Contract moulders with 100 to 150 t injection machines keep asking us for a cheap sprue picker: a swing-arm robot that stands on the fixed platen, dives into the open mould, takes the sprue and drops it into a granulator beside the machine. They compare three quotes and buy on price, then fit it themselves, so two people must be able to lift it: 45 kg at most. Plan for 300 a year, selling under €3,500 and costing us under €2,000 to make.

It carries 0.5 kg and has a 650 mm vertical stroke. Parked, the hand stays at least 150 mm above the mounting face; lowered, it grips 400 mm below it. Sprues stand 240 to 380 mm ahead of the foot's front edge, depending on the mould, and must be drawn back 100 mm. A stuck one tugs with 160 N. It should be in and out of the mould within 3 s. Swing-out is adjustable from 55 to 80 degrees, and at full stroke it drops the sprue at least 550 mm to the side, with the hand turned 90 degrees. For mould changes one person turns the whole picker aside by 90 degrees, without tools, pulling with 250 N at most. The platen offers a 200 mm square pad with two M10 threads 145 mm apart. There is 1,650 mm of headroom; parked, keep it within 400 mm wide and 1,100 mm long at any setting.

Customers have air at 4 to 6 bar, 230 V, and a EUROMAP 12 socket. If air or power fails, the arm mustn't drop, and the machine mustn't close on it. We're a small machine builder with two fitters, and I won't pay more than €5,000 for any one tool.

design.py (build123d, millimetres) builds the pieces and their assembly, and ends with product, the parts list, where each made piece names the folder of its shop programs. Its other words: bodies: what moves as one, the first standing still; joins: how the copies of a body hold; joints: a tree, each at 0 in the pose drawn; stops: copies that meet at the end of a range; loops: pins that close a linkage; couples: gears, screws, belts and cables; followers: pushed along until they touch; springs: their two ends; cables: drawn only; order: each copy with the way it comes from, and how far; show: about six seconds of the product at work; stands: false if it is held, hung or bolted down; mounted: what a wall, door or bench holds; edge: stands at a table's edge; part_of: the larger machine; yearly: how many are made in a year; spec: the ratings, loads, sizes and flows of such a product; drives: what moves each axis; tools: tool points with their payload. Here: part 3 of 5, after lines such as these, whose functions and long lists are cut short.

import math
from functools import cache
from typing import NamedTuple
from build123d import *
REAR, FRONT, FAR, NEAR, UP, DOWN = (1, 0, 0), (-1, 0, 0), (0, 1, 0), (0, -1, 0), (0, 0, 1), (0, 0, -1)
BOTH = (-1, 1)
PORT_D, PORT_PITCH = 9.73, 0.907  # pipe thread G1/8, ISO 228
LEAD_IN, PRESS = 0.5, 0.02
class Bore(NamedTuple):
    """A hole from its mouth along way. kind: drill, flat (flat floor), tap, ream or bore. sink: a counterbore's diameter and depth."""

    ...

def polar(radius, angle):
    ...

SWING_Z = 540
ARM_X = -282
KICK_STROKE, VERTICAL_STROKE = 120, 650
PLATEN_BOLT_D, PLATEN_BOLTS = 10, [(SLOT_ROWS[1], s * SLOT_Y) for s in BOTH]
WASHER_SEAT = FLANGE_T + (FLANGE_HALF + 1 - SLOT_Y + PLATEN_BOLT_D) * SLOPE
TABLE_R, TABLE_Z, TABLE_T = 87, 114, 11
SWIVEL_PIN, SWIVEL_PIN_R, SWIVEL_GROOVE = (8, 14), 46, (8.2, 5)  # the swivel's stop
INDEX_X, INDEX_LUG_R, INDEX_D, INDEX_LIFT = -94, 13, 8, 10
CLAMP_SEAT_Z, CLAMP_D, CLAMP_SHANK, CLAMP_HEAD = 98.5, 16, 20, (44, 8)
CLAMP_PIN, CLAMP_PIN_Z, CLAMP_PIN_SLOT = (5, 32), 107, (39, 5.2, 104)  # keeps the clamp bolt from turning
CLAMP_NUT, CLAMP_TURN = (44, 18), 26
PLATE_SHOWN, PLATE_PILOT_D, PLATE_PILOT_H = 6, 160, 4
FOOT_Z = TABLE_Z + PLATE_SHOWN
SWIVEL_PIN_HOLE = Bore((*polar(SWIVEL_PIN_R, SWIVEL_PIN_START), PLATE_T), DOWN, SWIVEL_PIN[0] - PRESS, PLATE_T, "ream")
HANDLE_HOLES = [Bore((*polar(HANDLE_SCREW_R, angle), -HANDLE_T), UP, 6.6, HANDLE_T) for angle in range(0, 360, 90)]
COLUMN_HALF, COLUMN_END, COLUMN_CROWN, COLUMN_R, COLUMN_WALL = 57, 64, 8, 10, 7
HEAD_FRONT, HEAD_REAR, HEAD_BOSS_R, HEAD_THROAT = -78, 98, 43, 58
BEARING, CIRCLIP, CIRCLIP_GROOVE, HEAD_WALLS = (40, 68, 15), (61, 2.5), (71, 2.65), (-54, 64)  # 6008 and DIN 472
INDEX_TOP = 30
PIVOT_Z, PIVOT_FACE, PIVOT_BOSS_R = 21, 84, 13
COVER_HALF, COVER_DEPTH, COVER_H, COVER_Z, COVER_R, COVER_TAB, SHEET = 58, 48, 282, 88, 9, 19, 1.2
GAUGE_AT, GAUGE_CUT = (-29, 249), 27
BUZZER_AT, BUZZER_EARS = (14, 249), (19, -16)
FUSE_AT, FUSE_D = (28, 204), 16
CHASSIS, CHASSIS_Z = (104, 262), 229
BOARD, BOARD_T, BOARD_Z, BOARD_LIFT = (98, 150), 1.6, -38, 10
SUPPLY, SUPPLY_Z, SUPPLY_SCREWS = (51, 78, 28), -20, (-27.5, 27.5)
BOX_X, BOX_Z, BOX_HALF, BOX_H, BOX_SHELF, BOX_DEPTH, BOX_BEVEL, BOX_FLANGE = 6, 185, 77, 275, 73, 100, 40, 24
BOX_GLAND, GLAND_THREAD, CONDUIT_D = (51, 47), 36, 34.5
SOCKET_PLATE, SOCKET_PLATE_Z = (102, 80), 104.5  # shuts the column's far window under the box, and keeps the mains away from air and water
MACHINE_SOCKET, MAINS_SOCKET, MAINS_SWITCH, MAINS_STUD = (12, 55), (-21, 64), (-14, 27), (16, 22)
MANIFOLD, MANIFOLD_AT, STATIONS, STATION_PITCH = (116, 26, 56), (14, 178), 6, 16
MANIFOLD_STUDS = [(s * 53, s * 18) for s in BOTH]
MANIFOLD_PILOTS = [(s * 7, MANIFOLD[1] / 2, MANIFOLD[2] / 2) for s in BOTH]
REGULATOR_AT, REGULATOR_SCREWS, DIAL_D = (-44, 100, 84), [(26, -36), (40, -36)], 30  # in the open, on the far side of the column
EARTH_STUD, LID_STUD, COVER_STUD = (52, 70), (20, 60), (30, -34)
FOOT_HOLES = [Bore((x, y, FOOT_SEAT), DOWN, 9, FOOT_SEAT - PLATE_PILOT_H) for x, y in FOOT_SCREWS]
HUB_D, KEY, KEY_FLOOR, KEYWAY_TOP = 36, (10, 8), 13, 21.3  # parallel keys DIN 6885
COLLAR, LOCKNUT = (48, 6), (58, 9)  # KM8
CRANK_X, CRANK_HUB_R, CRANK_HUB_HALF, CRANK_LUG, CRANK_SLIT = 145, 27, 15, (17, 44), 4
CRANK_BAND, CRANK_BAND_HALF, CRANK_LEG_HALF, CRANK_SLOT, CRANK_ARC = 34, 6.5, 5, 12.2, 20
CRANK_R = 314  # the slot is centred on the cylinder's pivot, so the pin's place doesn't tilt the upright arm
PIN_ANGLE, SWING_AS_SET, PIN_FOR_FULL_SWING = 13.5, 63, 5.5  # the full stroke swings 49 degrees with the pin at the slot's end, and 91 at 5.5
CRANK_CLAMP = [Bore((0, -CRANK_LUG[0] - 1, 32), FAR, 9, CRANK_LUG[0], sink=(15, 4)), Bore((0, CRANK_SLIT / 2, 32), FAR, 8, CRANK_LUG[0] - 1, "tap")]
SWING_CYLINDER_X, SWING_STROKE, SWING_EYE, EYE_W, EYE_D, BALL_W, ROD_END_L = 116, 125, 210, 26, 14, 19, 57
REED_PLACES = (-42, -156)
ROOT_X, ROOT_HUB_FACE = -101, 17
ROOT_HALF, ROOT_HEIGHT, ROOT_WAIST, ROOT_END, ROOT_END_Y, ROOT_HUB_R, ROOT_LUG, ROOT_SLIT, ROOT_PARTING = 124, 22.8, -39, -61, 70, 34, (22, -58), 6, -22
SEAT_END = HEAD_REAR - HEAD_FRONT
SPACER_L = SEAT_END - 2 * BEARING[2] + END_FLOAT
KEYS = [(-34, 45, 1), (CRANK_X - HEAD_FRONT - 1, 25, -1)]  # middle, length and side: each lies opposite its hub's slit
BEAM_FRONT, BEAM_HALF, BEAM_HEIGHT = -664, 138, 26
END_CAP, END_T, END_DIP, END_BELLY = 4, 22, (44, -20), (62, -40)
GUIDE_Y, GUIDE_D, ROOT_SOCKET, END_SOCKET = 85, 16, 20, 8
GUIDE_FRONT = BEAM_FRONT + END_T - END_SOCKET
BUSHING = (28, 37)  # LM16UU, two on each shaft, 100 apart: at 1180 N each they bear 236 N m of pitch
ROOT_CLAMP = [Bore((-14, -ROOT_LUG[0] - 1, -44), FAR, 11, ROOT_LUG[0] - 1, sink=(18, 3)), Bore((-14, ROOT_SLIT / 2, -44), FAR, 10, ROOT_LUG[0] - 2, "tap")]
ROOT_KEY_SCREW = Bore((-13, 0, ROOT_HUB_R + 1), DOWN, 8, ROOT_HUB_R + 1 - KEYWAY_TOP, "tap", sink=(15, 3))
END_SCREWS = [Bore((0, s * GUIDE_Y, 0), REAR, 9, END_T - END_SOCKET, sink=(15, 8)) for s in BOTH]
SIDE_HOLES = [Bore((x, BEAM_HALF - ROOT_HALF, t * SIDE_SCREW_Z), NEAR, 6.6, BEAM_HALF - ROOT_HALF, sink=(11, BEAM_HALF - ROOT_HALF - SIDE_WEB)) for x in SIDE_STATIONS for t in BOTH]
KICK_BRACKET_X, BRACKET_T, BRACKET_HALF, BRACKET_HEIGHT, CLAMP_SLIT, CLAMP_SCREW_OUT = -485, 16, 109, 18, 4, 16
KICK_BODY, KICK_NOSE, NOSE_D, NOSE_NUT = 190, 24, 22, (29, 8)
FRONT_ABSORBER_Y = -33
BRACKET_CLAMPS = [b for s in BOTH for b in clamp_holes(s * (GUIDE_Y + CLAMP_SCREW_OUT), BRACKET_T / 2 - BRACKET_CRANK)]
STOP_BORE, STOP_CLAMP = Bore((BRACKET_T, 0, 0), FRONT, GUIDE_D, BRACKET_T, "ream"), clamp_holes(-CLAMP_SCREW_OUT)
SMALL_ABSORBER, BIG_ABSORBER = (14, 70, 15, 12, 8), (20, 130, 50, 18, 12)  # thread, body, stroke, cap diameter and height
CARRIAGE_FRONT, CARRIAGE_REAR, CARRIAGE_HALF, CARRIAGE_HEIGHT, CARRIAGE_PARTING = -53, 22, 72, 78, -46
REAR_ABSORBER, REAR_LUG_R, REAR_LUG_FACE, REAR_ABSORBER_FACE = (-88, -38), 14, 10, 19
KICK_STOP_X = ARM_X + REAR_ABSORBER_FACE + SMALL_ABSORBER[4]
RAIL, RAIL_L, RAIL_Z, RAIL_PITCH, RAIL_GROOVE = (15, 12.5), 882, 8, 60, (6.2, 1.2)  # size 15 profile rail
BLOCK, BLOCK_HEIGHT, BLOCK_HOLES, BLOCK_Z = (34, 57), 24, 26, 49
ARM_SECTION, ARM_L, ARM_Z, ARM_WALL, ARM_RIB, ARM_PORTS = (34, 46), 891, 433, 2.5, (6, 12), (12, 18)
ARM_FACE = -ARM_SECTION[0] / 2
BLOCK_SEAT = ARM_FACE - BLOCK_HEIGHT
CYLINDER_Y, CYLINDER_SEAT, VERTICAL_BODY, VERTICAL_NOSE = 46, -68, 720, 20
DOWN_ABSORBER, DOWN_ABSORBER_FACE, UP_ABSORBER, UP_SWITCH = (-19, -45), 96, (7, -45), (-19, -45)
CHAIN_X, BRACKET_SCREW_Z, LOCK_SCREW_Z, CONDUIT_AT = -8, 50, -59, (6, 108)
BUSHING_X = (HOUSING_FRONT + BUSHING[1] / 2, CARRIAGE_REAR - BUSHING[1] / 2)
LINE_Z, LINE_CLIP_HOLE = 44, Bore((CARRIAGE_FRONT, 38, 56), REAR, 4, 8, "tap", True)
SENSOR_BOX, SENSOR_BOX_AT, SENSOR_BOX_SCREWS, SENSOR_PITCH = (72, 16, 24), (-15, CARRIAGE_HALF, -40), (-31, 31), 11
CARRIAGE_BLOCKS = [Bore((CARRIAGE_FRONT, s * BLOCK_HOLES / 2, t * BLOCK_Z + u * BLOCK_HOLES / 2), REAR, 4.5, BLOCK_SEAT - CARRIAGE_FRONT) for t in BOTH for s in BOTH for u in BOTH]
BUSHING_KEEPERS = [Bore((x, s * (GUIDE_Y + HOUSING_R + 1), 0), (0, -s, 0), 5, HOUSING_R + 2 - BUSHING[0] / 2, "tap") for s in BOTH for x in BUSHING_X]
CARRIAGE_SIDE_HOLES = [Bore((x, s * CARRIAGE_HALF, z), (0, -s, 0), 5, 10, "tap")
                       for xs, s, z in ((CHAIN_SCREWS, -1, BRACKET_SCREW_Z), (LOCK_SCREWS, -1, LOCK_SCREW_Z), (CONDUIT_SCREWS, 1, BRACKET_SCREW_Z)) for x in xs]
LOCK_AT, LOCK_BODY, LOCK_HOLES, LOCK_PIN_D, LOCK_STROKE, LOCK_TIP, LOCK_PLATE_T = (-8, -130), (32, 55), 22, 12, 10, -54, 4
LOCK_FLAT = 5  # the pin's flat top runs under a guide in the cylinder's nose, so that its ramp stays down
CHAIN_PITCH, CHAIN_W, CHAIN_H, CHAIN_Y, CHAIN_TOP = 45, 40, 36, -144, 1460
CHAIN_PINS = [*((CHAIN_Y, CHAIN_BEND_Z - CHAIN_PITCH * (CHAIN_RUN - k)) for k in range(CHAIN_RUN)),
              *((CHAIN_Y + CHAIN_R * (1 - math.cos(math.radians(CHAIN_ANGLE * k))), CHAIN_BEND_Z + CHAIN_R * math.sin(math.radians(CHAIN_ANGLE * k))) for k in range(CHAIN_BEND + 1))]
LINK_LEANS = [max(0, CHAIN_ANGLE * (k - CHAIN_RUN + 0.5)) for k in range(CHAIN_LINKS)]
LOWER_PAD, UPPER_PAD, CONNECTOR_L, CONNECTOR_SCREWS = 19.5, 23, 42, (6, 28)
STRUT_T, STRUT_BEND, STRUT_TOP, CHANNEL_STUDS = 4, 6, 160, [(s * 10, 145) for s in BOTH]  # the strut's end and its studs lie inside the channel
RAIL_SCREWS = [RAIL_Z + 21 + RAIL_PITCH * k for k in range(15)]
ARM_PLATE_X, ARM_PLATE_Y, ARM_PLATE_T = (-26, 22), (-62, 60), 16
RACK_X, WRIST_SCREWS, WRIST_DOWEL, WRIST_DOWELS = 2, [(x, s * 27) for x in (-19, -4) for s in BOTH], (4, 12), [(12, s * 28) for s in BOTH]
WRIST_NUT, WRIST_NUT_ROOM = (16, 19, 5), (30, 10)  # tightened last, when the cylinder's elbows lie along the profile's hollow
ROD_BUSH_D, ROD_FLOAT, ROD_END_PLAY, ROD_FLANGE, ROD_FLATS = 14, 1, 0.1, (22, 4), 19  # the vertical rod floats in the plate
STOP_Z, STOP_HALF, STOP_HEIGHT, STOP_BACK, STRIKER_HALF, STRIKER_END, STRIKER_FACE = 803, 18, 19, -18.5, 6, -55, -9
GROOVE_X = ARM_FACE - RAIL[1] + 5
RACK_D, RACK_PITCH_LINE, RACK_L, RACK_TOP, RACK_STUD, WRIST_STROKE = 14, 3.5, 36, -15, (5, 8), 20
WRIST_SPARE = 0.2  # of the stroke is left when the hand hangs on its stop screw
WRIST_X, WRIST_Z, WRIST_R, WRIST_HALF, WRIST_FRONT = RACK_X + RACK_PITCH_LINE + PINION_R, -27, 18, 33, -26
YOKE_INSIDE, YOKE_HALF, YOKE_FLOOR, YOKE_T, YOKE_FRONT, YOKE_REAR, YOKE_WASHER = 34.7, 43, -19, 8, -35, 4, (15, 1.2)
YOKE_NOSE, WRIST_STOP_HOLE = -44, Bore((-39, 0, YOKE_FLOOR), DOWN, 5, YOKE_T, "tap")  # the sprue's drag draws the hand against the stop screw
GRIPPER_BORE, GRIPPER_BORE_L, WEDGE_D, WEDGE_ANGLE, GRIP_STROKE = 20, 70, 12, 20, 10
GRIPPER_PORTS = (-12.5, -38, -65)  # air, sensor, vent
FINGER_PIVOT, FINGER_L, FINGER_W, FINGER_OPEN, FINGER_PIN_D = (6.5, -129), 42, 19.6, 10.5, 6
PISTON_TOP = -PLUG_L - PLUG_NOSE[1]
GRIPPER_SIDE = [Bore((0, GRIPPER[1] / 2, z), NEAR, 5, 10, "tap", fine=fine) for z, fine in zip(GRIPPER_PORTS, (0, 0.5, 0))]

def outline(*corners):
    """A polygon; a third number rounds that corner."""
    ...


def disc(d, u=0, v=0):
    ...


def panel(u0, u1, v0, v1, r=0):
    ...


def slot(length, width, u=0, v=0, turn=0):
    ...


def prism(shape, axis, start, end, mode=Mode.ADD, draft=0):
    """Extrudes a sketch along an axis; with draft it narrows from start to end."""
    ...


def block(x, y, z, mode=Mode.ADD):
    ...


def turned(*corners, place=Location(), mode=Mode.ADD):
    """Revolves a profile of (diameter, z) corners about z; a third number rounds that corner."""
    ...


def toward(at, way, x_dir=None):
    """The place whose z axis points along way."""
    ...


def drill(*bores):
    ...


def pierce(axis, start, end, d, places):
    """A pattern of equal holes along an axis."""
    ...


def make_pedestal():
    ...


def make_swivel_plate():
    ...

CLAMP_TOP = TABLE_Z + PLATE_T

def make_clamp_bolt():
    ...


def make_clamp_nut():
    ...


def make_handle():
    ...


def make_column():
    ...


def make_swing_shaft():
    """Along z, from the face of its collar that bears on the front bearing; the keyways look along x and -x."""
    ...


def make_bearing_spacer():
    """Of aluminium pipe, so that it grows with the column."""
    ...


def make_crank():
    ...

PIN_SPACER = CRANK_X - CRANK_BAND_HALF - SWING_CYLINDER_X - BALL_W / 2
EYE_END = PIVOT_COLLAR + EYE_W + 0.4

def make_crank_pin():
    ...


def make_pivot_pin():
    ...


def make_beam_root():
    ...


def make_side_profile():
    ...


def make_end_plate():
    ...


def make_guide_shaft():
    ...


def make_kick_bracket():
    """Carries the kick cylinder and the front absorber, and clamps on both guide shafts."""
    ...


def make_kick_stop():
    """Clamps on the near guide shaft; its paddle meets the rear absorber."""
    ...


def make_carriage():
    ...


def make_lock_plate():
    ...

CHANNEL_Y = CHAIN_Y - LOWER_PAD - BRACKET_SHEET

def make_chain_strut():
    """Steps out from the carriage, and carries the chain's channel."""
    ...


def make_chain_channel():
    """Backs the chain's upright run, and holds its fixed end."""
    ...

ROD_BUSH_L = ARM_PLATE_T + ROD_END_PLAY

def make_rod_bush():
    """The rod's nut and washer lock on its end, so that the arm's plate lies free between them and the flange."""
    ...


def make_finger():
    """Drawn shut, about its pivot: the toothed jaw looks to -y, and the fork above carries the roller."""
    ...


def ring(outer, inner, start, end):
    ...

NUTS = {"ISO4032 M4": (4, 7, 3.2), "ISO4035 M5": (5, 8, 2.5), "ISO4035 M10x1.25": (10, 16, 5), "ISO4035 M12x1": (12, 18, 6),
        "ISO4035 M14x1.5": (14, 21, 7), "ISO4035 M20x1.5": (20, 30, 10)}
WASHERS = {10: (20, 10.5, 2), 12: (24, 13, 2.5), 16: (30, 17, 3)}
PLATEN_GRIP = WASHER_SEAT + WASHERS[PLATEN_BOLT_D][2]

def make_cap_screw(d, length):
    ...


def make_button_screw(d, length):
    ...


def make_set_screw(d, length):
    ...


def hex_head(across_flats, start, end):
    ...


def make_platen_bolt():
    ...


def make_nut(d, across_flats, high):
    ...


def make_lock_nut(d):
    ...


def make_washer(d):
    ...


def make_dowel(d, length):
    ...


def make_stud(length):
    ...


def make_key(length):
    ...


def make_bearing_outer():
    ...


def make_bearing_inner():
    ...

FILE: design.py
def make_circlip():
    with BuildPart() as part:
        add(ring(CIRCLIP_GROOVE[0], CIRCLIP[0], 0, CIRCLIP[1]))
        lugs = [polar(30.5, s * 16) for s in BOTH]
        for lug in lugs:
            prism(disc(7, *lug), "z", 0, CIRCLIP[1])
        block((0, 40), (-5.2, 5.2), (0, CIRCLIP[1]), Mode.SUBTRACT)
        pierce("z", 0, CIRCLIP[1], 3, lugs)
    return part.part


def make_shaft_locknut():
    outside, wide = LOCKNUT
    with BuildPart() as part:
        turned((BEARING[0], 0), (BEARING[0] + 9, 0), (outside, 2.5), (outside, wide), (BEARING[0], wide))
        with PolarLocations(outside / 2, 4):
            Box(5, 6, 3 * wide, mode=Mode.SUBTRACT)
    return part.part


# ---- Cylinders, absorbers and fittings ----
class Ram(NamedTuple):
    """A round air cylinder along z; its origin is the shoulder behind its nose."""

    bore: float
    rod: float
    stroke: float
    body: float
    cap_d: float
    cap_l: float
    tube_d: float
    nose_d: float
    nose_l: float

    def ports(self, front, rear):
        out = self.cap_d / 2 - 2
        return [Bore((way[0] * out, way[1] * out, z), (-way[0], -way[1], 0), PORT_D, 6.5, "tap", fine=PORT_PITCH)
                for way, z in ((front, -self.cap_l / 2), (rear, self.cap_l / 2 - self.body))]


SWING_RAM = Ram(40, 16, SWING_STROKE, 196, 46, 26, 42, 30, 22)
KICK_RAM = Ram(25, 10, KICK_STROKE, KICK_BODY, 30, 20, 27, NOSE_D, KICK_NOSE)
VERTICAL_RAM = Ram(25, 10, VERTICAL_STROKE, VERTICAL_BODY, 30, 20, 27, NOSE_D, VERTICAL_NOSE)
WRIST_RAM = Ram(20, 8, WRIST_STROKE, 110, 24, 16, 23, WRIST_NUT[0], 13)  # two pistons in tandem, inside the arm
SWING_PORTS, KICK_PORTS, VERTICAL_PORTS = SWING_RAM.ports(NEAR, NEAR), KICK_RAM.ports(REAR, REAR), VERTICAL_RAM.ports(REAR, FRONT)
SWING_ROD_THREAD = (CRANK_R - SWING_EYE - ROD_END_L - 7, CRANK_R - SWING_EYE - ROD_END_L + 20)
KICK_ROD_TIP = ARM_X + BLOCK_SEAT + 1 - KICK_BRACKET_X
VERTICAL_ROD_TIP = SWING_Z + CYLINDER_SEAT - ARM_Z + ARM_PLATE_T + ROD_FLANGE[1] - 1
WRIST_ROD_HOLE = Bore((0, 0, -RACK_TOP), DOWN, RACK_STUD[0], RACK_STUD[1] + 2, "tap")


def barrel(ram, ports=()):
    r = ram
    with BuildPart() as part:
        turned((0, -r.body), (r.cap_d - 2, -r.body), (r.cap_d, 1 - r.body), (r.cap_d, r.cap_l - r.body), (r.tube_d, r.cap_l - r.body), (r.tube_d, -r.cap_l), (r.cap_d, -r.cap_l),
               (r.cap_d, -1), (r.cap_d - 2, 0), (r.nose_d, 0), (r.nose_d, r.nose_l), (r.rod + 0.1, r.nose_l), (r.rod + 0.1, -r.cap_l), (r.bore, -r.cap_l), (r.bore, r.cap_l - r.body), (0, r.cap_l - r.body))
        drill(*ports, *(b._replace(at=b.point(-3), d=15, depth=3) for b in ports))
    return part.part


def piston_rod(ram, out, *end):
    """The moving part of a cylinder, out by so much; end is the profile of the rod's end."""
    back = ram.cap_l - ram.body + out
    front = back + ram.body - 2 * ram.cap_l - ram.stroke
    with BuildPart() as part:
        turned((0, back), (ram.bore - 0.1, back), (ram.bore - 0.1, front), (ram.rod, front), *end, (0, end[-1][1]))
    return part.part


def make_swing_cylinder():
    with BuildPart() as part:
        add(barrel(SWING_RAM, SWING_PORTS))
        prism(outline((-14, -SWING_RAM.body), (-14, -SWING_EYE - 14, 12), (14, -SWING_EYE - 14, 12), (14, -SWING_RAM.body)), "x", -EYE_W / 2, EYE_W / 2)
        pierce("x", -EYE_W, EYE_W, EYE_D, [(0, -SWING_EYE)])
    return part.part


def make_swing_rod():
    return piston_rod(SWING_RAM, 0, (SWING_RAM.rod, SWING_ROD_THREAD[0]), (EYE_D, SWING_ROD_THREAD[0]), (EYE_D, SWING_ROD_THREAD[1]))


def make_rod_end():
    with BuildPart() as part:
        prism(disc(34), "x", -7, 7)
        turned((0, -ROD_END_L), (25, -ROD_END_L), (25, 8 - ROD_END_L), (20, 11 - ROD_END_L), (20, -21), (13, -15), (0, -15))
        pierce("x", -10, 10, 24.1, [(0, 0)])
        prism(disc(EYE_D), "z", -ROD_END_L, 26 - ROD_END_L, Mode.SUBTRACT)
    return part.part


def make_rod_end_ball():
    half = BALL_W / 2
    with BuildPart() as part:
        turned((EYE_D, -half), (18, -half), (24, -7), (24, 7), (18, half), (EYE_D, half))
    return part.part


def make_wrist_cylinder():
    with BuildPart() as part:
        add(barrel(WRIST_RAM))
        for s, z in ((1, -WRIST_RAM.cap_l / 2), (-1, WRIST_RAM.cap_l / 2 - WRIST_RAM.body)):
            block((-3, 3), (s * 11, s * 19), (z - 3, z + 3))
            prism(disc(4, 0, s * 16), "z", z - 9, z)
    return part.part


def make_wrist_rod():
    with BuildPart() as part:
        add(piston_rod(WRIST_RAM, WRIST_SPARE, (WRIST_RAM.rod, -RACK_TOP)))
        drill(WRIST_ROD_HOLE)
    return part.part


LOCK_REACH = LOCK_TIP + CARRIAGE_HALF + LOCK_PLATE_T
LOCK_THREADS = [Bore((s * LOCK_HOLES / 2, t * LOCK_HOLES / 2, 0), DOWN, 4, 10, "tap") for s in BOTH for t in BOTH]
LOCK_PORT = Bore((0, -LOCK_BODY[0] / 2, -14), FAR, 5, 5, "tap")


def make_lock_cylinder():
    half, long = LOCK_BODY[0] / 2, LOCK_BODY[1]
    with BuildPart() as part:
        prism(panel(-half, half, -half, half, 3), "z", -long, 0)
        turned((0, -long - 9), (17, -long - 9), (20, -long - 7), (20, -long), (0, -long))
        turned((0, -long - 9), (6.1, -long - 9), (6.1, -30 - LOCK_STROKE), (20, -30 - LOCK_STROKE), (20, -22), (LOCK_PIN_D + 0.1, -22), (LOCK_PIN_D + 0.1, 0), (0, 0), mode=Mode.SUBTRACT)
        block((-LOCK_PIN_D / 2, LOCK_PIN_D / 2), (-LOCK_PIN_D, -LOCK_FLAT - 0.05), (-8, 0))
        drill(*LOCK_THREADS, LOCK_PORT, *(b._replace(at=b.point(long - 3), depth=3) for b in LOCK_THREADS))
    return part.part


def make_lock_pin():
    """Sprung in under the arm's end plate, which rides up over its ramp; air or the knob draws it back."""
    knob = -LOCK_BODY[1] - 14
    with BuildPart() as part:
        turned((0, knob - 14), (17, knob - 14, 3), (19, knob), (6, knob), (6, -30), (19.9, -30), (19.9, -22), (LOCK_PIN_D, -22), (LOCK_PIN_D, LOCK_REACH), (0, LOCK_REACH))
        prism(outline((-3, LOCK_REACH), (7, LOCK_REACH), (7, LOCK_REACH - 10)), "x", -10, 10, Mode.SUBTRACT)
        block((-10, 10), (-10, -LOCK_FLAT), (-10, LOCK_REACH), Mode.SUBTRACT)
    return part.part


@cache
def make_absorber(thread, body, stroke, cap_d, cap_h):
    rod = 0.3 * thread
    with BuildPart() as part:
        turned((0, -body), (thread - 1.5, -body), (thread, 1 - body), (thread, 0), (rod + 0.1, 0), (rod + 0.1, -5), (2 * rod, -5), (2 * rod, -stroke - 11), (0, -stroke - 11))
    return part.part


@cache
def make_plunger(thread, body, stroke, cap_d, cap_h):
    """Drawn pressed home."""
    rod = 0.3 * thread
    with BuildPart() as part:
        turned((0, -stroke - 11), (2 * rod - 0.1, -stroke - 11), (2 * rod - 0.1, -stroke - 5), (rod, -stroke - 5), (rod, 0), (0, 0))
    return part.part


@cache
def make_plunger_cap(thread, body, stroke, cap_d, cap_h):
    with BuildPart() as part:
        turned((0, 0), (cap_d, 0), (cap_d, 0.25 * cap_h), (0.8 * cap_d, 0.25 * cap_h), (0.8 * cap_d, 0.42 * cap_h), (cap_d, 0.42 * cap_h), (cap_d, cap_h, 1.5), (0, cap_h))
    return part.part


CONTROLLER_MOUTH, ELBOW_MOUTH, PILOT_MOUTH = (22, 0, 10), (14, 0, 9), (16, 4.2, 22)


def make_speed_controller():
    with BuildPart() as part:
        turned((0, -6), (PORT_D, -6), (PORT_D, 0), (12, 0), (12, 4), (14, 4), (14, 16), (9, 16), (9, 19), (4, 19), (4, 23), (8, 23), (8, 27), (0, 27))
        prism(disc(11, 0, CONTROLLER_MOUTH[2]), "x", 0, CONTROLLER_MOUTH[0])
        pierce("x", 10, CONTROLLER_MOUTH[0], 6.2, [(0, CONTROLLER_MOUTH[2])])
    return part.part


def make_check_controller():
    """A speed controller with a check valve that its pilot holds open; the pilot's two mouths are one passage, and a spare one is plugged."""
    reach, y, z = PILOT_MOUTH
    with BuildPart() as part:
        turned((0, -6), (PORT_D, -6), (PORT_D, 0), (12, 0), (12, 4), (14, 4), (14, 27), (4, 27), (4, 31), (8, 31), (8, 35), (0, 35))
        prism(disc(11, 0, CONTROLLER_MOUTH[2]), "x", 0, CONTROLLER_MOUTH[0])
        prism(slot(2 * y + 8, 8, 0, z), "x", 0, reach)
        pierce("x", 10, CONTROLLER_MOUTH[0], 6.2, [(0, CONTROLLER_MOUTH[2])])
        pierce("x", 8, reach, 4.2, [(s * y, z) for s in BOTH])
    return part.part


def make_elbow():
    with BuildPart() as part:
        turned((0, -4), (5, -4), (5, 0), (8, 0), (8, 4), (9, 4), (9, 14), (0, 14))
        prism(disc(8, 0, ELBOW_MOUTH[2]), "x", 0, ELBOW_MOUTH[0])
        pierce("x", 6, ELBOW_MOUTH[0], 4.2, [(0, ELBOW_MOUTH[2])])
        prism(disc(2), "z", -4, 3, Mode.SUBTRACT)
    return part.part


def make_silencer():
    with BuildPart() as part:
        turned((2, -4), (5, -4), (5, 0), (8, 0), (8, 3), (6.5, 3), (5, 10), (0, 10), (0, 7), (2, 7))
    return part.part


REED = (8, 10, 22)


def make_reed_switch():
    """Lies on a cylinder's tube with its face at x = 0; the band passes through its slot."""
    with BuildPart() as part:
        prism(outline((0, -REED[1] / 2), (REED[0], -REED[1] / 2, 1.5), (REED[0], REED[1] / 2, 1.5), (0, REED[1] / 2)), "z", -REED[2] / 2, REED[2] / 2)
        prism(disc(6, 5, 0), "y", -9, 9)
        block((0, 0.6), (-REED[1], REED[1]), (-3, 3), Mode.SUBTRACT)
    return part.part


def make_band(tube_d):
    return ring(tube_d + 1.2, tube_d, -3, 3)


UP_SWITCH_L, GRIP_SWITCH_L = 52, 26


def make_proximity_switch(d, length):
    with BuildPart() as part:
        turned((0, 0), (d, 0), (d, length - 4), (0.6 * d, length - 4), (0.6 * d, length), (0, length))
    return part.part


def make_grip_switch():
    """Ends in the thread of its plug."""
    with BuildPart() as part:
        turned((0, 0), (5, 0), (5, GRIP_SWITCH_L - 8), (8, GRIP_SWITCH_L - 6), (8, GRIP_SWITCH_L), (0, GRIP_SWITCH_L))
    return part.part


PLUG_THREAD, PLUG_OUTLET = (8, 5), (16, 0, 15)
SENSOR_SOCKETS = [Bore((SENSOR_PITCH * (k - 2), SENSOR_BOX[1], 0), NEAR, PLUG_THREAD[0], PLUG_THREAD[1] + 2, "tap", fine=1) for k in range(5)]
SENSOR_BOX_BOLTS = [Bore((x, SENSOR_BOX[1], 0), NEAR, 4.5, SENSOR_BOX[1], sink=(7.5, 4)) for x in SENSOR_BOX_SCREWS]


def make_sensor_box():
    with BuildPart() as part:
        prism(panel(*(s * size / 2 for size in SENSOR_BOX[::2] for s in BOTH), 3), "y", 0, SENSOR_BOX[1])
        drill(*SENSOR_SOCKETS, *SENSOR_BOX_BOLTS)
    return part.part


def make_plug(pins):
    """An angled M8 plug with pins, or with sockets."""
    d, long = PLUG_THREAD
    with BuildPart() as part:
        turned((0, 0), (10, 0), (10, 7), (8, 7), (8, 19, 2), (0, 19))
        prism(disc(6.5, 0, PLUG_OUTLET[2]), "x", 0, PLUG_OUTLET[0])
        prism(disc(d), "z", 0, -long if pins else long, Mode.ADD if pins else Mode.SUBTRACT)
    return part.part


LINE_CLIP_T, LINE_LANES = 2, [-21 + 4.5 * k for k in range(4)]


def make_line_clip():
    """Its origin is under its screw, on the carriage's front; it grips the four lines to the arm side by side."""
    z = LINE_Z - LINE_CLIP_HOLE.at[2]
    with BuildPart() as part:
        prism(outline((0, 5), (-LINE_CLIP_T, 5), (-LINE_CLIP_T, z + 4.5, 1), (-26, z + 4.5, 3), (-26, z - 4.5, 3), (0, z - 4.5)), "y", -4.5, 4.5)
        prism(slot(LINE_LANES[-1] - LINE_LANES[0] + 4, 4, (LINE_LANES[0] + LINE_LANES[-1]) / 2, z), "y", -5, 5, Mode.SUBTRACT)
        pierce("x", -LINE_CLIP_T, 0, 4.5, [(0, 0)])
    return part.part


TIE_TUBE, TIE_PILOT = VERTICAL_RAM.tube_d / 2 + 3, VERTICAL_RAM.tube_d / 2 + 8


def make_cable_tie():
    """Round the vertical cylinder and the two tubes that run up its front."""
    r = VERTICAL_RAM.tube_d / 2
    with BuildPart() as part:
        for grow, mode in ((1.2, Mode.ADD), (0, Mode.SUBTRACT)):
            prism(disc(2 * (r + grow)), "z", -3, 3, mode)
            prism(slot(20 + 2 * grow, 6.4 + 2 * grow, -TIE_PILOT + 7.8), "z", -3, 3, mode)
        block((-3, 3), (r + 0.5, r + 5), (-3.5, 3.5))
    return part.part


# ---- Guides and chain ----
def rail_section(play=0):
    y, top, x0, x1 = RAIL[0] / 2 + play, -RAIL[1] - play, GROOVE_X - ARM_FACE - RAIL_GROOVE[0] / 2 + play, GROOVE_X - ARM_FACE + RAIL_GROOVE[0] / 2 - play
    half = [(0, y), (x1, y), (x1, y - RAIL_GROOVE[1]), (x0, y - RAIL_GROOVE[1]), (x0, y), (top, y)]
    return outline(*half, *[(u, -v) for u, v in reversed(half)])


RAIL_HOLES = [Bore((-RAIL[1], 0, z - RAIL_Z), REAR, 3.5, RAIL[1], sink=(6, 4.5)) for z in RAIL_SCREWS]
BLOCK_THREADS = [Bore((0, s * BLOCK_HOLES / 2, t * BLOCK_HOLES / 2), REAR, 4, 6, "tap") for s in BOTH for t in BOTH]


def make_rail():
    with BuildPart() as part:
        prism(rail_section(), "z", 0, RAIL_L)
        chamfer([e for face in part.faces().filter_by(Axis.Z) for e in face.edges()], LEAD_IN)
        drill(*RAIL_HOLES)
    return part.part


def make_guide_block():
    with BuildPart() as part:
        block((0, BLOCK_HEIGHT - 4.5), (-BLOCK[0] / 2, BLOCK[0] / 2), (-20, 20))
        block((0.5, BLOCK_HEIGHT - 4.5), (0.5 - BLOCK[0] / 2, BLOCK[0] / 2 - 0.5), (-BLOCK[1] / 2, BLOCK[1] / 2))
        prism(Pos(BLOCK_HEIGHT, 0) * rail_section(0.03), "z", -BLOCK[1], BLOCK[1], Mode.SUBTRACT)
        drill(*BLOCK_THREADS)
    return part.part

CHAIN_PIN_D, CHAIN_ROOM = 10, 13
CHAIN_LAP = (CHAIN_ROOM + CHAIN_W / 2) / 2


def chain_sides(start, end, socket=None, pin=None):
    """Two side plates from start to end, lapped outside round a socket and inside round a pin."""
    r, out = CHAIN_H / 2, CHAIN_W / 2
    with BuildPart() as part:
        for s in BOTH:
            prism(panel(-r, r, start, end), "x", s * CHAIN_ROOM, s * out)
            for z, keep, clear in ((socket, (CHAIN_LAP + 0.1, out), (CHAIN_ROOM, CHAIN_LAP + 0.1)), (pin, (CHAIN_ROOM, CHAIN_LAP - 0.1), (CHAIN_LAP - 0.1, out))):
                if z is not None:
                    prism(disc(CHAIN_H + 0.8, 0, z), "x", s * clear[0], s * clear[1], Mode.SUBTRACT)
                    prism(disc(CHAIN_H - 0.2, 0, z), "x", s * keep[0], s * keep[1])
            if pin is not None:
                prism(disc(CHAIN_PIN_D, 0, pin), "x", s * CHAIN_ROOM, s * (out - 0.3))
        if socket is not None:
            pierce("x", -out, out, CHAIN_PIN_D + 0.3, [(0, socket)])
    return part.part


def make_chain_link():
    r = CHAIN_H / 2
    with BuildPart() as part:
        add(chain_sides(9, CHAIN_PITCH - 9, 0, CHAIN_PITCH))
        block((-CHAIN_ROOM, CHAIN_ROOM), (-r, 3 - r), (9, CHAIN_PITCH - 9))
        block((-CHAIN_ROOM, CHAIN_ROOM), (r - 3, r), (14, CHAIN_PITCH - 14))
    return part.part


LOWER_INSERTS = [Bore((s * CONNECTOR_SCREWS[0], -LOWER_PAD, -CONNECTOR_SCREWS[1]), FAR, 4, 7.5, "tap") for s in BOTH]
UPPER_INSERTS = [Bore((s * CONNECTOR_SCREWS[0], UPPER_PAD, CONNECTOR_SCREWS[1]), NEAR, 4, 9, "tap") for s in BOTH]


CHAIN_GRIPS, BACK_STOP = ((-40, -33), (20, 27)), (1.5, 2.5, 32)  # the back stop's gap, thickness and reach


def strain_relief(start, end):
    """A bar across a connector, which grips the lines in its slot."""
    block((-CHAIN_ROOM, CHAIN_ROOM), (-5, 5), (start, end))
    prism(slot(19, 4), "z", start, end, Mode.SUBTRACT)


def make_lower_connector():
    with BuildPart() as part:
        add(chain_sides(-CONNECTOR_L, -9, pin=0))
        block((-CHAIN_ROOM - 2, CHAIN_ROOM + 2), (-LOWER_PAD, 7.5 - LOWER_PAD), (-CONNECTOR_L, -20))
        strain_relief(*CHAIN_GRIPS[0])
        drill(*LOWER_INSERTS)
    return part.part


def make_upper_connector():
    """The locking kind: its lip backs the last link, so that the loop can't fold outward."""
    r, (gap, thick, reach) = CHAIN_H / 2, BACK_STOP
    with BuildPart() as part:
        add(chain_sides(9, CONNECTOR_L, socket=0))
        block((-CHAIN_ROOM - 2, CHAIN_ROOM + 2), (UPPER_PAD - 9, UPPER_PAD), (20, CONNECTOR_L))
        block((-CHAIN_W / 2, CHAIN_W / 2), (-r - gap - thick, -r - gap), (-reach, CHAIN_GRIPS[1][1]))
        block((-CHAIN_W / 2, CHAIN_W / 2), (-r - gap, 1 - r), CHAIN_GRIPS[1])
        strain_relief(*CHAIN_GRIPS[1])
        drill(*UPPER_INSERTS)
    return part.part


GLAND_H, GLAND_NUT = 36, (GLAND_THREAD, 44, 6)


def make_gland():
    with BuildPart() as part:
        turned((28, -11), (GLAND_THREAD, -11), (GLAND_THREAD, 0), (45, 0), (45, 5), (43, 6), (45, 8), (45, GLAND_H - 6), (40, GLAND_H - 5), (40, GLAND_H), (CONDUIT_D + 0.6, GLAND_H), (CONDUIT_D + 0.6, 8), (28, 8))
    return part.part


def make_grommet(hole, wall, lip=3):
    with BuildPart() as part:
        turned((hole - 4, -1.5), (hole + 3, -1.5), (hole + 3, 0), (hole, 0), (hole, wall), (hole + lip, wall), (hole + lip - 1, wall + 1.5), (hole - 4, wall + 1.5))
    return part.part


INDEX_BODY = (-INDEX_TOP + 1, 12)


def make_index_body():
    with BuildPart() as part:
        turned((0, INDEX_BODY[0]), (16, INDEX_BODY[0]), (16, 0), (0, 0))
        add(hex_head(19, 0, INDEX_BODY[1]))
        turned((0, INDEX_BODY[0]), (INDEX_D, INDEX_BODY[0]), (INDEX_D, -20), (12, -20), (12, INDEX_LIFT - 16), (5.1, INDEX_LIFT - 16), (5.1, INDEX_BODY[1]), (0, INDEX_BODY[1]), mode=Mode.SUBTRACT)
    return part.part


def make_index_pin():
    tip, top = -INDEX_TOP - PLATE_SHOWN - 7, INDEX_BODY[1] + 5
    with BuildPart() as part:
        turned((0, tip), (INDEX_D - 2, tip), (INDEX_D - 0.05, tip + 1), (INDEX_D - 0.05, -20), (11.9, -20), (11.9, -16), (5, -16), (5, top), (0, top))
        with Locations(toward((0, 0, top + 11), REAR)):
            Torus(12, 1.5)
    return part.part


# ---- Valves and electrics ----
MAIN_TUBE, TUBE, SMALL_TUBE = 8, 6, 4
STATION_X = [(k - (STATIONS - 1) / 2) * STATION_PITCH for k in range(STATIONS)]
VALVE_T, VALVE_PORTS, VALVE_MOUTH, VALVE_COIL = 24, (-8, 8), 33, 62
MANIFOLD_MOUTH, REGULATOR_MOUTH = (-MANIFOLD[0] / 2 - 8, MANIFOLD[1] / 2, -12), (23.5, 6, -14)
REGULATOR_FOOT = 2
VALVE_HOLES = [Bore((s * 4.2, VALVE_T, s * 20), NEAR, 3.3, VALVE_T) for s in BOTH]
MANIFOLD_THREADS = [Bore((x + b.at[0], MANIFOLD[1], b.at[2]), NEAR, 3, 8, "tap") for x in STATION_X for b in VALVE_HOLES]


def make_manifold():
    x, y, z = MANIFOLD[0] / 2, MANIFOLD[1], MANIFOLD[2] / 2
    with BuildPart() as part:
        block((-x, x), (0, y), (-z, z))
        block((-x - 16, -x), (y / 2 - 7, y / 2 + 7), (MANIFOLD_MOUTH[2], 7))
        pierce("x", -x - 8, x - 4, 6, [(y / 2, 0)])
        pierce("z", MANIFOLD_MOUTH[2], 4, 8.2, [MANIFOLD_MOUTH[:2]])
        for s in BOTH:
            turned((0, 0), (13, 0), (9, 16), (0, 16), place=toward((s * 24, y / 2, z), UP))
        for at in MANIFOLD_PILOTS:
            add(ring(9, SMALL_TUBE + 0.2, 0, 8).moved(Pos(at)))
        pierce("y", 0, y, 4.5, MANIFOLD_STUDS)
        drill(*MANIFOLD_THREADS)
    return part.part


def make_valve(coils, *tubes):
    """tubes: what each outlet takes."""
    with BuildPart() as part:
        block((-7.5, 7.5), (0, VALVE_T), (-26, 26))
        for s in (-1, 1)[:coils]:
            prism(panel(-7.5, 7.5, 2, VALVE_T - 1, 2), "z", s * 26, s * VALVE_COIL)
        for z, tube in zip(VALVE_PORTS, tubes):
            prism(disc(tube + 5, 0, z), "y", VALVE_T, VALVE_MOUTH)
            pierce("y", VALVE_T, VALVE_MOUTH, tube + 0.2, [(0, z)])
        drill(*VALVE_HOLES)
    return part.part


def make_regulator():
    """With its bowl, drain cock, knob, gauge and wall bracket; the rear elbow takes the supply from below, and the front one leads up to the box."""
    wall, (x, y, z) = COLUMN_HALF - REGULATOR_AT[1], REGULATOR_MOUTH
    with BuildPart() as part:
        prism(panel(-18, 18, -18, 18, 4), "z", -16, 16)
        turned((0, -86), (8, -86), (8, -76), (31, -72, 6), (31, -16), (24, -16), (24, 30), (27, 30), (26, 54, 2), (0, 54))
        prism(disc(DIAL_D), "y", 18, 38)
        for s in BOTH:
            block((s * 18, s * 29), (0, 12), (s * z, -s * 6))
            pierce("z", s * z, 0, 8.2, [(s * x, y)])
        prism(outline((wall, -50), (wall, -22), (-17, 12), (-17, -14)), "x", -6, 6)
        prism(panel(-6, 47, -50, -22, 3), "y", wall, wall + REGULATOR_FOOT)
        pierce("y", wall, wall + REGULATOR_FOOT, 5.5, REGULATOR_SCREWS)
    return part.part


SUPPLY_THREADS = [Bore((0, y, 0), DOWN, 3, 5, "tap") for y in SUPPLY_SCREWS]


def make_power_supply():
    x, y, z = SUPPLY[0] / 2, SUPPLY[1] / 2, SUPPLY[2]
    with BuildPart() as part:
        block((-x, x), (-y, y), (-z, 0))
        block((-20, 20), (y, y + 13), (-18, -4))
        drill(*SUPPLY_THREADS)
    return part.part


def make_panel_socket(d, outside):
    """A round part on a panel: its thread points to -z."""
    with BuildPart() as part:
        turned((0, -16), (d - 4, -16), (d - 4, -11), (d, -11), (d, 0), (d + 5, 0), (d + 5, 2.5), (d, 2.5), (d, outside), (d - 4, outside), (d - 4, 3), (0, 3))
    return part.part


def make_fuse_holder():
    with BuildPart() as part:
        turned((0, -30), (11, -30), (11, -11), (FUSE_D, -11), (FUSE_D, 0), (20, 0), (20, 2.5), (16, 2.5), (15, 7, 1), (0, 7))
    return part.part


def make_rocker_switch():
    with BuildPart() as part:
        block((-9.5, 9.5), (-6.35, 6.35), (-11, 0))
        block((-3.9, 3.9), (-2.4, 2.4), (-17.1, -11))
        block((-10.5, 10.5), (-7.5, 7.5), (0, 2))
        prism(outline((-8.3, 2), (8.3, 2), (8.3, 5.1), (-8.3, 3.1)), "y", -5, 5)
        for s in BOTH:
            prism(outline((s * 9.4, -SHEET - 0.1), (s * 10.1, -SHEET - 0.1), (s * 9.4, -7)), "y", -3, 3)
    return part.part


GAUGE_DEPTH, GAUGE_PORT = 24, (0, -13.5, -18)


def make_pressure_switch():
    half = GAUGE_CUT / 2
    with BuildPart() as part:
        prism(panel(-half - 2.5, half + 2.5, -half - 2.5, half + 2.5, 1), "z", 0, 4)
        block((2 - half, half - 2), (2 - half, half - 2), (3, 4), Mode.SUBTRACT)
        block((-half, half), (-half, half), (-12, 0))
        block((2 - half, half - 2), (4 - half, half - 2), (-GAUGE_DEPTH, -12))
        prism(disc(8, 0, GAUGE_PORT[2]), "y", 0, -half)
        for s in BOTH:
            prism(outline((s * (half - 0.1), -SHEET - 0.1), (s * (half + 0.6), -SHEET - 0.1), (s * (half - 0.1), -8)), "y", -4, 4)
    return part.part


BUZZER_THREADS = [Bore((s * BUZZER_EARS[0], s * BUZZER_EARS[1], 0), DOWN, 3, 5, "tap") for s in BOTH]


def make_buzzer():
    with BuildPart() as part:
        prism(slot(2 * math.hypot(*BUZZER_EARS) + 8, 8, turn=math.degrees(math.atan2(BUZZER_EARS[1], BUZZER_EARS[0]))), "z", -5, 0)
        prism(disc(28), "z", -15, 0)
        prism(disc(4), "z", -4, 0, Mode.SUBTRACT)
        drill(*BUZZER_THREADS)
    return part.part


# ---- Where the pieces stand ----
COLUMN = Pos(0, 0, FOOT_Z)
COVER = COLUMN * Pos(0, -COLUMN_HALF, COVER_Z)
COVER_FACE = COVER * toward((0, -COVER_DEPTH, 0), NEAR)
PANEL = COLUMN * toward((0, -COLUMN_HALF, CHASSIS_Z), NEAR)
CIRCUIT = PANEL * Pos(0, BOARD_Z, BOARD_LIFT)
BOX = COLUMN * Pos(BOX_X, COLUMN_HALF, BOX_Z)
MANIFOLD_PLACE = BOX * Pos(MANIFOLD_AT[0], SHEET, MANIFOLD_AT[1])
VALVES = [MANIFOLD_PLACE * Pos(x, MANIFOLD[1], 0) for x in STATION_X]
SOCKETS = COLUMN * Pos(0, COLUMN_HALF, SOCKET_PLATE_Z)
EARTHS = [BOX * toward((EARTH_STUD[0], 0, EARTH_STUD[1]), FAR), BOX * toward((LID_STUD[0], BOX_DEPTH, LID_STUD[1]), NEAR), COVER * Pos(*COVER_STUD),
          SOCKETS * toward((MAINS_STUD[0], SHEET, MAINS_STUD[1]), NEAR)]
INDEX = COLUMN * Pos(INDEX_X, 0, INDEX_TOP)
NUT_PLACE = Pos(0, 0, CLAMP_SEAT_Z - WASHERS[CLAMP_D][2] - CLAMP_NUT[1])
SHAFT = toward((HEAD_FRONT, 0, SWING_Z), REAR, UP)
BEARINGS = [SHAFT, SHAFT * Pos(0, 0, BEARING[2] + SPACER_L)]
CRANK = Pos(CRANK_X, 0, SWING_Z)
PIVOT = COLUMN * toward((PIVOT_FACE, 0, PIVOT_Z), REAR, UP)
SWING_FOOT = COLUMN * Pos(SWING_CYLINDER_X, 0, PIVOT_Z) * Rot(-PIN_ANGLE, 0, 0)
SWING_CYLINDER, ROD_END = SWING_FOOT * Pos(0, 0, SWING_EYE), SWING_FOOT * Pos(0, 0, CRANK_R)
PIN = ROD_END * toward((BALL_W / 2 + PIN_SPACER, 0, 0), REAR)
ROOT, BEAM_END = Pos(ROOT_X, 0, SWING_Z), Pos(BEAM_FRONT, 0, SWING_Z)
SIDES = [BEAM_END * Rot(turn, 0, 0) * Pos(END_CAP, ROOT_HALF, 0) for turn in (180, 0)]
BRACKET, KICK_STOP = Pos(KICK_BRACKET_X, 0, SWING_Z), Pos(KICK_STOP_X, -GUIDE_Y, SWING_Z)
KICK_CYLINDER = BRACKET * toward((0, 0, 0), REAR, UP)
CARRIAGE, ARM = Pos(ARM_X, 0, SWING_Z), Pos(ARM_X, 0, ARM_Z)
VERTICAL_CYLINDER = CARRIAGE * toward((0, CYLINDER_Y, CYLINDER_SEAT), DOWN)
ABSORBERS = [toward((ARM_X + CARRIAGE_FRONT - KICK_STROKE - SMALL_ABSORBER[4], FRONT_ABSORBER_Y, SWING_Z), REAR), CARRIAGE * toward((REAR_ABSORBER_FACE, *REAR_ABSORBER), REAR),
             ARM * toward((*UP_ABSORBER, SMALL_ABSORBER[4]), DOWN)]
PLUNGERS = [ABSORBERS[0] * Pos(0, 0, SMALL_ABSORBER[2]), *ABSORBERS[1:]]
BIG_ABSORBER_PLACE = CARRIAGE * Pos(*DOWN_ABSORBER, DOWN_ABSORBER_FACE)
BIG_PLUNGER = BIG_ABSORBER_PLACE * Pos(0, 0, BIG_ABSORBER[2])
LOCK_PLATE_PLACE = CARRIAGE * toward((0, -CARRIAGE_HALF, 0), NEAR)
LOCK = CARRIAGE * toward((LOCK_AT[0], -CARRIAGE_HALF - LOCK_PLATE_T, LOCK_AT[1]), FAR)
CHANNEL, ARM_TOP, DEPTH_STOP = CARRIAGE * Pos(CHAIN_X, 0, 0), ARM * Pos(0, 0, ARM_L), ARM * Pos(0, 0, STOP_Z)
CHANNEL_POSTS = [CHANNEL * toward((x, CHANNEL_Y, z), FAR) for x, z in CHANNEL_STUDS]
LINKS = [Pos(ARM_X + CHAIN_X, *pin) * Rot(-lean, 0, 0) for pin, lean in zip(CHAIN_PINS, [*LINK_LEANS, 180])]
GLANDS = [BOX * Pos(*BOX_GLAND, BOX_H), CARRIAGE * Pos(*CONDUIT_AT, CARRIAGE_HEIGHT)]
WRIST_CYLINDER, RACK = ARM * toward((RACK_X, 0, 0), DOWN), ARM * Pos(RACK_X, 0, RACK_TOP)
WRIST_BLOCK = ARM * Pos(0, 0, -ARM_PLATE_T)
YOKE = WRIST_BLOCK * Pos(WRIST_X, 0, WRIST_Z)
PINION = YOKE * toward((0, 0, 0), NEAR, FRONT)
HAND = YOKE * Pos(-WRIST_X, 0, YOKE_FLOOR - YOKE_T)
PISTON = HAND * Pos(0, 0, PISTON_TOP)
FINGERS = [HAND * Rot(0, 0, turn) * Pos(0, *FINGER_PIVOT) * Rot(FINGER_OPEN, 0, 0) for turn in (0, 180)]


def head(frame, bore, lift=0, turn=None):
    """The place of a screw or fitting at the mouth of a hole, or on the floor of its counterbore."""
    return frame * toward(bore.point(bore.sink[1] - lift), tuple(-w for w in bore.way), turn)


def heads(frame, bores, lift=0):
    return [head(frame, b, lift) for b in bores]


def under_box(at, inside=False):
    return BOX * (Pos(*at, SHEET) if inside else toward((*at, 0), DOWN))


def on_socket_plate(at, inside=False):
    return SOCKETS * toward((at[0], 0 if inside else SHEET, at[1]), NEAR if inside else FAR)


CONTROLLERS = [head(SWING_CYLINDER, SWING_PORTS[0], turn=DOWN), head(SWING_CYLINDER, SWING_PORTS[1], turn=UP), head(KICK_CYLINDER, KICK_PORTS[0], turn=NEAR), head(KICK_CYLINDER, KICK_PORTS[1], turn=UP),
               head(VERTICAL_CYLINDER, VERTICAL_PORTS[0], turn=DOWN), head(VERTICAL_CYLINDER, VERTICAL_PORTS[1], turn=UP)]
ELBOWS = [head(LOCK, LOCK_PORT, turn=FRONT), head(HAND, GRIPPER_SIDE[0], turn=FRONT)]
SWING_BANDS = [SWING_CYLINDER * Pos(0, 0, z) * Rot(0, 0, 35) for z in REED_PLACES]
KICK_BANDS = [KICK_CYLINDER * Pos(0, 0, z) * Rot(0, 0, -60) for z in ((KICK_STROKE - KICK_BODY) / 2, (-KICK_STROKE - KICK_BODY) / 2)]
REEDS = [place * Pos(ram.tube_d / 2, 0, 0) for places, ram in ((SWING_BANDS, SWING_RAM), (KICK_BANDS, KICK_RAM)) for place in places]
UP_SWITCH_PLACE, GRIP_SWITCH = ARM * Pos(*UP_SWITCH, 1.5), HAND * toward((0, GRIPPER_BORE / 2 + 0.4, GRIPPER_PORTS[1]), FAR)
TIE_HEIGHTS = (690, 940)
SENSOR_BOX_PLACE, LINE_CLIP = CARRIAGE * Pos(SENSOR_BOX_AT), CARRIAGE * Pos(LINE_CLIP_HOLE.at)
BOX_PLUGS = [head(SENSOR_BOX_PLACE, b, turn=DOWN if k < 4 else REAR) for k, b in enumerate(SENSOR_SOCKETS)]
GRIP_PLUG = GRIP_SWITCH * Pos(0, 0, GRIP_SWITCH_L - PLUG_THREAD[1]) * Rot(0, 0, 180)
ROD_SEAT, WRIST_STOP = ARM * Pos(0, CYLINDER_Y, ROD_END_PLAY), YOKE * toward((WRIST_STOP_HOLE.at[0], 0, -WRIST_R), DOWN)

if __name__ == "__main__":
    lock_nut, controller, link, valve, reed_switch = make_lock_nut(10), make_speed_controller(), make_chain_link(), make_valve(1, TUBE, TUBE), make_reed_switch()
    side_profile, finger = make_side_profile(), make_finger()
    assembly = Compound(children=[
        Location() * make_pedestal(),  # Pedestal-1
        *[Pos(*at, WASHER_SEAT) * make_washer(PLATEN_BOLT_D) for at in PLATEN_BOLTS],  # Platen washer
        *[Pos(*at, PLATEN_GRIP) * make_platen_bolt() for at in PLATEN_BOLTS],  # Platen bolt
        Pos(0, 0, CLAMP_TOP) * make_clamp_bolt(),  # Clamp bolt-1
        toward((-CLAMP_PIN[1] / 2, 0, CLAMP_PIN_Z), REAR) * make_dowel(*CLAMP_PIN),  # Clamp pin-1
        NUT_PLACE * Pos(0, 0, CLAMP_NUT[1]) * make_washer(CLAMP_D),  # Clamp washer-1
        NUT_PLACE * make_clamp_nut(),  # Clamp nut-1
        NUT_PLACE * make_handle(),  # Handle-1
        *[place * make_cap_screw(6, 16) for place in heads(NUT_PLACE, HANDLE_HOLES[1::2])],  # Handle screw
        Pos(0, 0, TABLE_Z) * make_swivel_plate(),  # Swivel plate-1
        Pos(0, 0, TABLE_Z - SWIVEL_PIN[1]) * Pos(SWIVEL_PIN_HOLE.at) * make_dowel(*SWIVEL_PIN),  # Swivel stop-1
        COLUMN * make_column(),  # Column-1
        *[place * make_cap_screw(8, 14) for place in heads(COLUMN, FOOT_HOLES)],  # Foot screw
        INDEX * make_index_body(),  # Index body-1
        INDEX * make_index_pin(),  # Index pin-1
        *[SHAFT * Pos(0, 0, z) * make_circlip() for z in (BEARING[2], SEAT_END - BEARING[2] - CIRCLIP[1])],  # Circlip
        *[place * make_bearing_outer() for place in BEARINGS],  # Bearing outer ring
        *[place * make_bearing_inner() for place in BEARINGS],  # Bearing inner ring
        SHAFT * Pos(0, 0, BEARING[2]) * make_bearing_spacer(),  # Bearing spacer-1
        SHAFT * make_swing_shaft(),  # Swing shaft-1
        BEARINGS[1] * Pos(0, 0, BEARING[2]) * make_shaft_locknut(),  # Shaft locknut-1
        SHAFT * Pos(KEY_FLOOR, 0, KEYS[0][0]) * make_key(KEYS[0][1]),  # Root key-1
        SHAFT * Rot(0, 0, 180) * Pos(KEY_FLOOR, 0, KEYS[1][0]) * make_key(KEYS[1][1]),  # Crank key-1
        CRANK * make_crank(),  # Crank-1
        head(CRANK, CRANK_CLAMP[0]) * make_cap_screw(8, 30),  # Crank screw-1
        PIN * make_crank_pin(),  # Crank pin-1
        PIN * Pos(0, 0, 2 * CRANK_BAND_HALF) * make_washer(12),  # Crank pin washer-1
        PIN * Pos(0, 0, 2 * CRANK_BAND_HALF + WASHERS[12][2]) * make_lock_nut(12),  # Crank pin nut-1
        PIVOT * make_pivot_pin(),  # Pivot pin-1
        *[place * make_washer(10) for place in (PIVOT * Pos(0, 0, EYE_END), PIN * toward((0, 0, -PIN_SPACER - BALL_W), DOWN))],  # Eye washer
        *[place * Pos(0, 0, WASHERS[10][2]) * lock_nut for place in (PIVOT * Pos(0, 0, EYE_END), PIN * toward((0, 0, -PIN_SPACER - BALL_W), DOWN))],  # Eye nut
        SWING_CYLINDER * make_swing_cylinder(),  # Swing cylinder-1
        SWING_CYLINDER * make_swing_rod(),  # Swing rod-1
        SWING_CYLINDER * Pos(0, 0, SWING_ROD_THREAD[0]) * make_nut(*NUTS["ISO4035 M14x1.5"]),  # Swing rod nut-1
        ROD_END * make_rod_end(),  # Rod end-1
        ROD_END * toward((0, 0, 0), REAR) * make_rod_end_ball(),  # Rod end ball-1
        *[place * controller for place in CONTROLLERS[2:4]],  # Speed controller
        *[place * make_check_controller() for place in CONTROLLERS[:2] + CONTROLLERS[4:]],  # Check controller
        *[place * make_band(SWING_RAM.tube_d) for place in SWING_BANDS],  # Swing band
        *[place * reed_switch for place in REEDS],  # Reed switch
        ROOT * make_beam_root(),  # Beam root-1
        head(ROOT, ROOT_CLAMP[0]) * make_cap_screw(10, 40),  # Root screw-1
        head(ROOT, ROOT_KEY_SCREW, 1) * make_cap_screw(8, 12),  # Key screw-1
        *[toward((GUIDE_FRONT, s * GUIDE_Y, SWING_Z), REAR) * make_guide_shaft() for s in BOTH],  # Guide shaft
        BEAM_END * make_end_plate(),  # End plate-1
        *[place * make_cap_screw(8, 20) for place in heads(BEAM_END, END_SCREWS)],  # Guide screw
        *[place * side_profile for place in SIDES],  # Side profile
        *[place * make_cap_screw(6, 16) for side in SIDES for place in heads(side, SIDE_HOLES)],  # Side screw
        BRACKET * make_kick_bracket(),  # Kick bracket-1
        KICK_STOP * make_kick_stop(),  # Kick stop-1
        *[place * make_cap_screw(6, 30) for place in (*heads(BRACKET, BRACKET_CLAMPS[::2]), head(KICK_STOP, STOP_CLAMP[0]))],  # Clamp screw
        KICK_CYLINDER * barrel(KICK_RAM, KICK_PORTS),  # Kick cylinder-1
        KICK_CYLINDER * piston_rod(KICK_RAM, KICK_STROKE, (KICK_RAM.rod, KICK_ROD_TIP)),  # Kick rod-1
        CARRIAGE * toward((CARRIAGE_FRONT, 0, 0), FRONT) * make_nut(*NUTS["ISO4035 M10x1.25"]),  # Kick rod nut-1
        *[place * make_band(KICK_RAM.tube_d) for place in KICK_BANDS],  # Kick band
        *[place * make_nut(NOSE_D, *NOSE_NUT) for place in (KICK_CYLINDER * Pos(0, 0, BRACKET_T), VERTICAL_CYLINDER * Pos(0, 0, CARRIAGE_HEIGHT + CYLINDER_SEAT))],  # Nose nut
        *[place * make_absorber(*SMALL_ABSORBER) for place in ABSORBERS],  # Absorber
        *[place * make_plunger(*SMALL_ABSORBER) for place in PLUNGERS],  # Plunger
        *[place * make_plunger_cap(*SMALL_ABSORBER) for place in PLUNGERS],  # Plunger cap
        *[place * make_nut(*NUTS["ISO4035 M14x1.5"]) for place in (BRACKET * toward((0, FRONT_ABSORBER_Y, 0), FRONT, UP), CARRIAGE * toward((REAR_LUG_FACE, *REAR_ABSORBER), REAR, UP), CARRIAGE * toward((*UP_ABSORBER, -CARRIAGE_HEIGHT), DOWN, FAR))],  # Absorber nut
        CARRIAGE * make_carriage(),  # Carriage-1
        *[CARRIAGE * toward((x, s * GUIDE_Y, 0), REAR) * ring(BUSHING[0], GUIDE_D + 0.02, -BUSHING[1] / 2, BUSHING[1] / 2) for s in BOTH for x in BUSHING_X],  # Ball bushing
        *[place * make_set_screw(5, 6) for place in heads(CARRIAGE, BUSHING_KEEPERS, -1)],  # Keeper screw
        SENSOR_BOX_PLACE * make_sensor_box(),  # Sensor box-1
        *[place * make_cap_screw(4, 20) for place in heads(SENSOR_BOX_PLACE, SENSOR_BOX_BOLTS)],  # Sensor box screw
        *[place * make_plug(True) for place in BOX_PLUGS],  # Sensor plug
        LINE_CLIP * make_line_clip(),  # Line clip-1
        head(CARRIAGE, LINE_CLIP_HOLE, LINE_CLIP_T) * make_button_screw(4, 8),  # Line clip screw-1
        *[CARRIAGE * Pos(BLOCK_SEAT, 0, s * BLOCK_Z) * make_guide_block() for s in BOTH],  # Guide block
        *[place * make_cap_screw(4, 16) for place in heads(CARRIAGE, CARRIAGE_BLOCKS)],  # Block screw
        BIG_ABSORBER_PLACE * make_absorber(*BIG_ABSORBER),  # Down absorber-1
        BIG_PLUNGER * make_plunger(*BIG_ABSORBER),  # Down plunger-1
        BIG_PLUNGER * make_plunger_cap(*BIG_ABSORBER),  # Down plunger cap-1
        CARRIAGE * Pos(*DOWN_ABSORBER, CARRIAGE_HEIGHT) * make_nut(*NUTS["ISO4035 M20x1.5"]),  # Down absorber nut-1
        UP_SWITCH_PLACE * make_proximity_switch(12, UP_SWITCH_L),  # Up switch-1
        CARRIAGE * toward((*UP_SWITCH, -CARRIAGE_HEIGHT), DOWN, FAR) * make_nut(*NUTS["ISO4035 M12x1"]),  # Up switch nut-1
        VERTICAL_CYLINDER * barrel(VERTICAL_RAM, VERTICAL_PORTS),  # Vertical cylinder-1
        VERTICAL_CYLINDER * piston_rod(VERTICAL_RAM, 0, (VERTICAL_RAM.rod, VERTICAL_ROD_TIP)),  # Vertical rod-1
        ROD_SEAT * Pos(0, 0, WASHERS[10][2]) * make_nut(*NUTS["ISO4035 M10x1.25"]),  # Vertical rod nut-1
        ROD_SEAT * make_washer(10),  # Rod washer-1
        ROD_SEAT * Pos(0, 0, -ROD_BUSH_L) * Rot(0, 0, 90) * make_rod_bush(),  # Rod bush-1

        *[Pos(ARM_X, CYLINDER_Y, z) * make_cable_tie() for z in TIE_HEIGHTS],  # Cable tie
        LOCK_PLATE_PLACE * make_lock_plate(),  # Lock plate-1
        *[place * make_cap_screw(5, 12) for place in heads(CARRIAGE, CARRIAGE_SIDE_HOLES[2:4], LOCK_PLATE_T)],  # Lock plate screw
        LOCK * make_lock_cylinder(),  # Lock cylinder-1
        LOCK * make_lock_pin(),  # Lock pin-1
        *[place * make_cap_screw(4, 12) for place in heads(LOCK, LOCK_THREADS, LOCK_PLATE_T)],  # Lock screw
        *[place * make_elbow() for place in ELBOWS],  # Elbow
        CHANNEL * make_chain_strut(),  # Chain strut-1
        *[place * make_button_screw(5, 12) for place in heads(CARRIAGE, CARRIAGE_SIDE_HOLES[:2], STRUT_T)],  # Strut screw
        CHANNEL * make_chain_channel(),  # Chain channel-1
        *[place * make_stud(10) for place in CHANNEL_POSTS],  # Channel stud
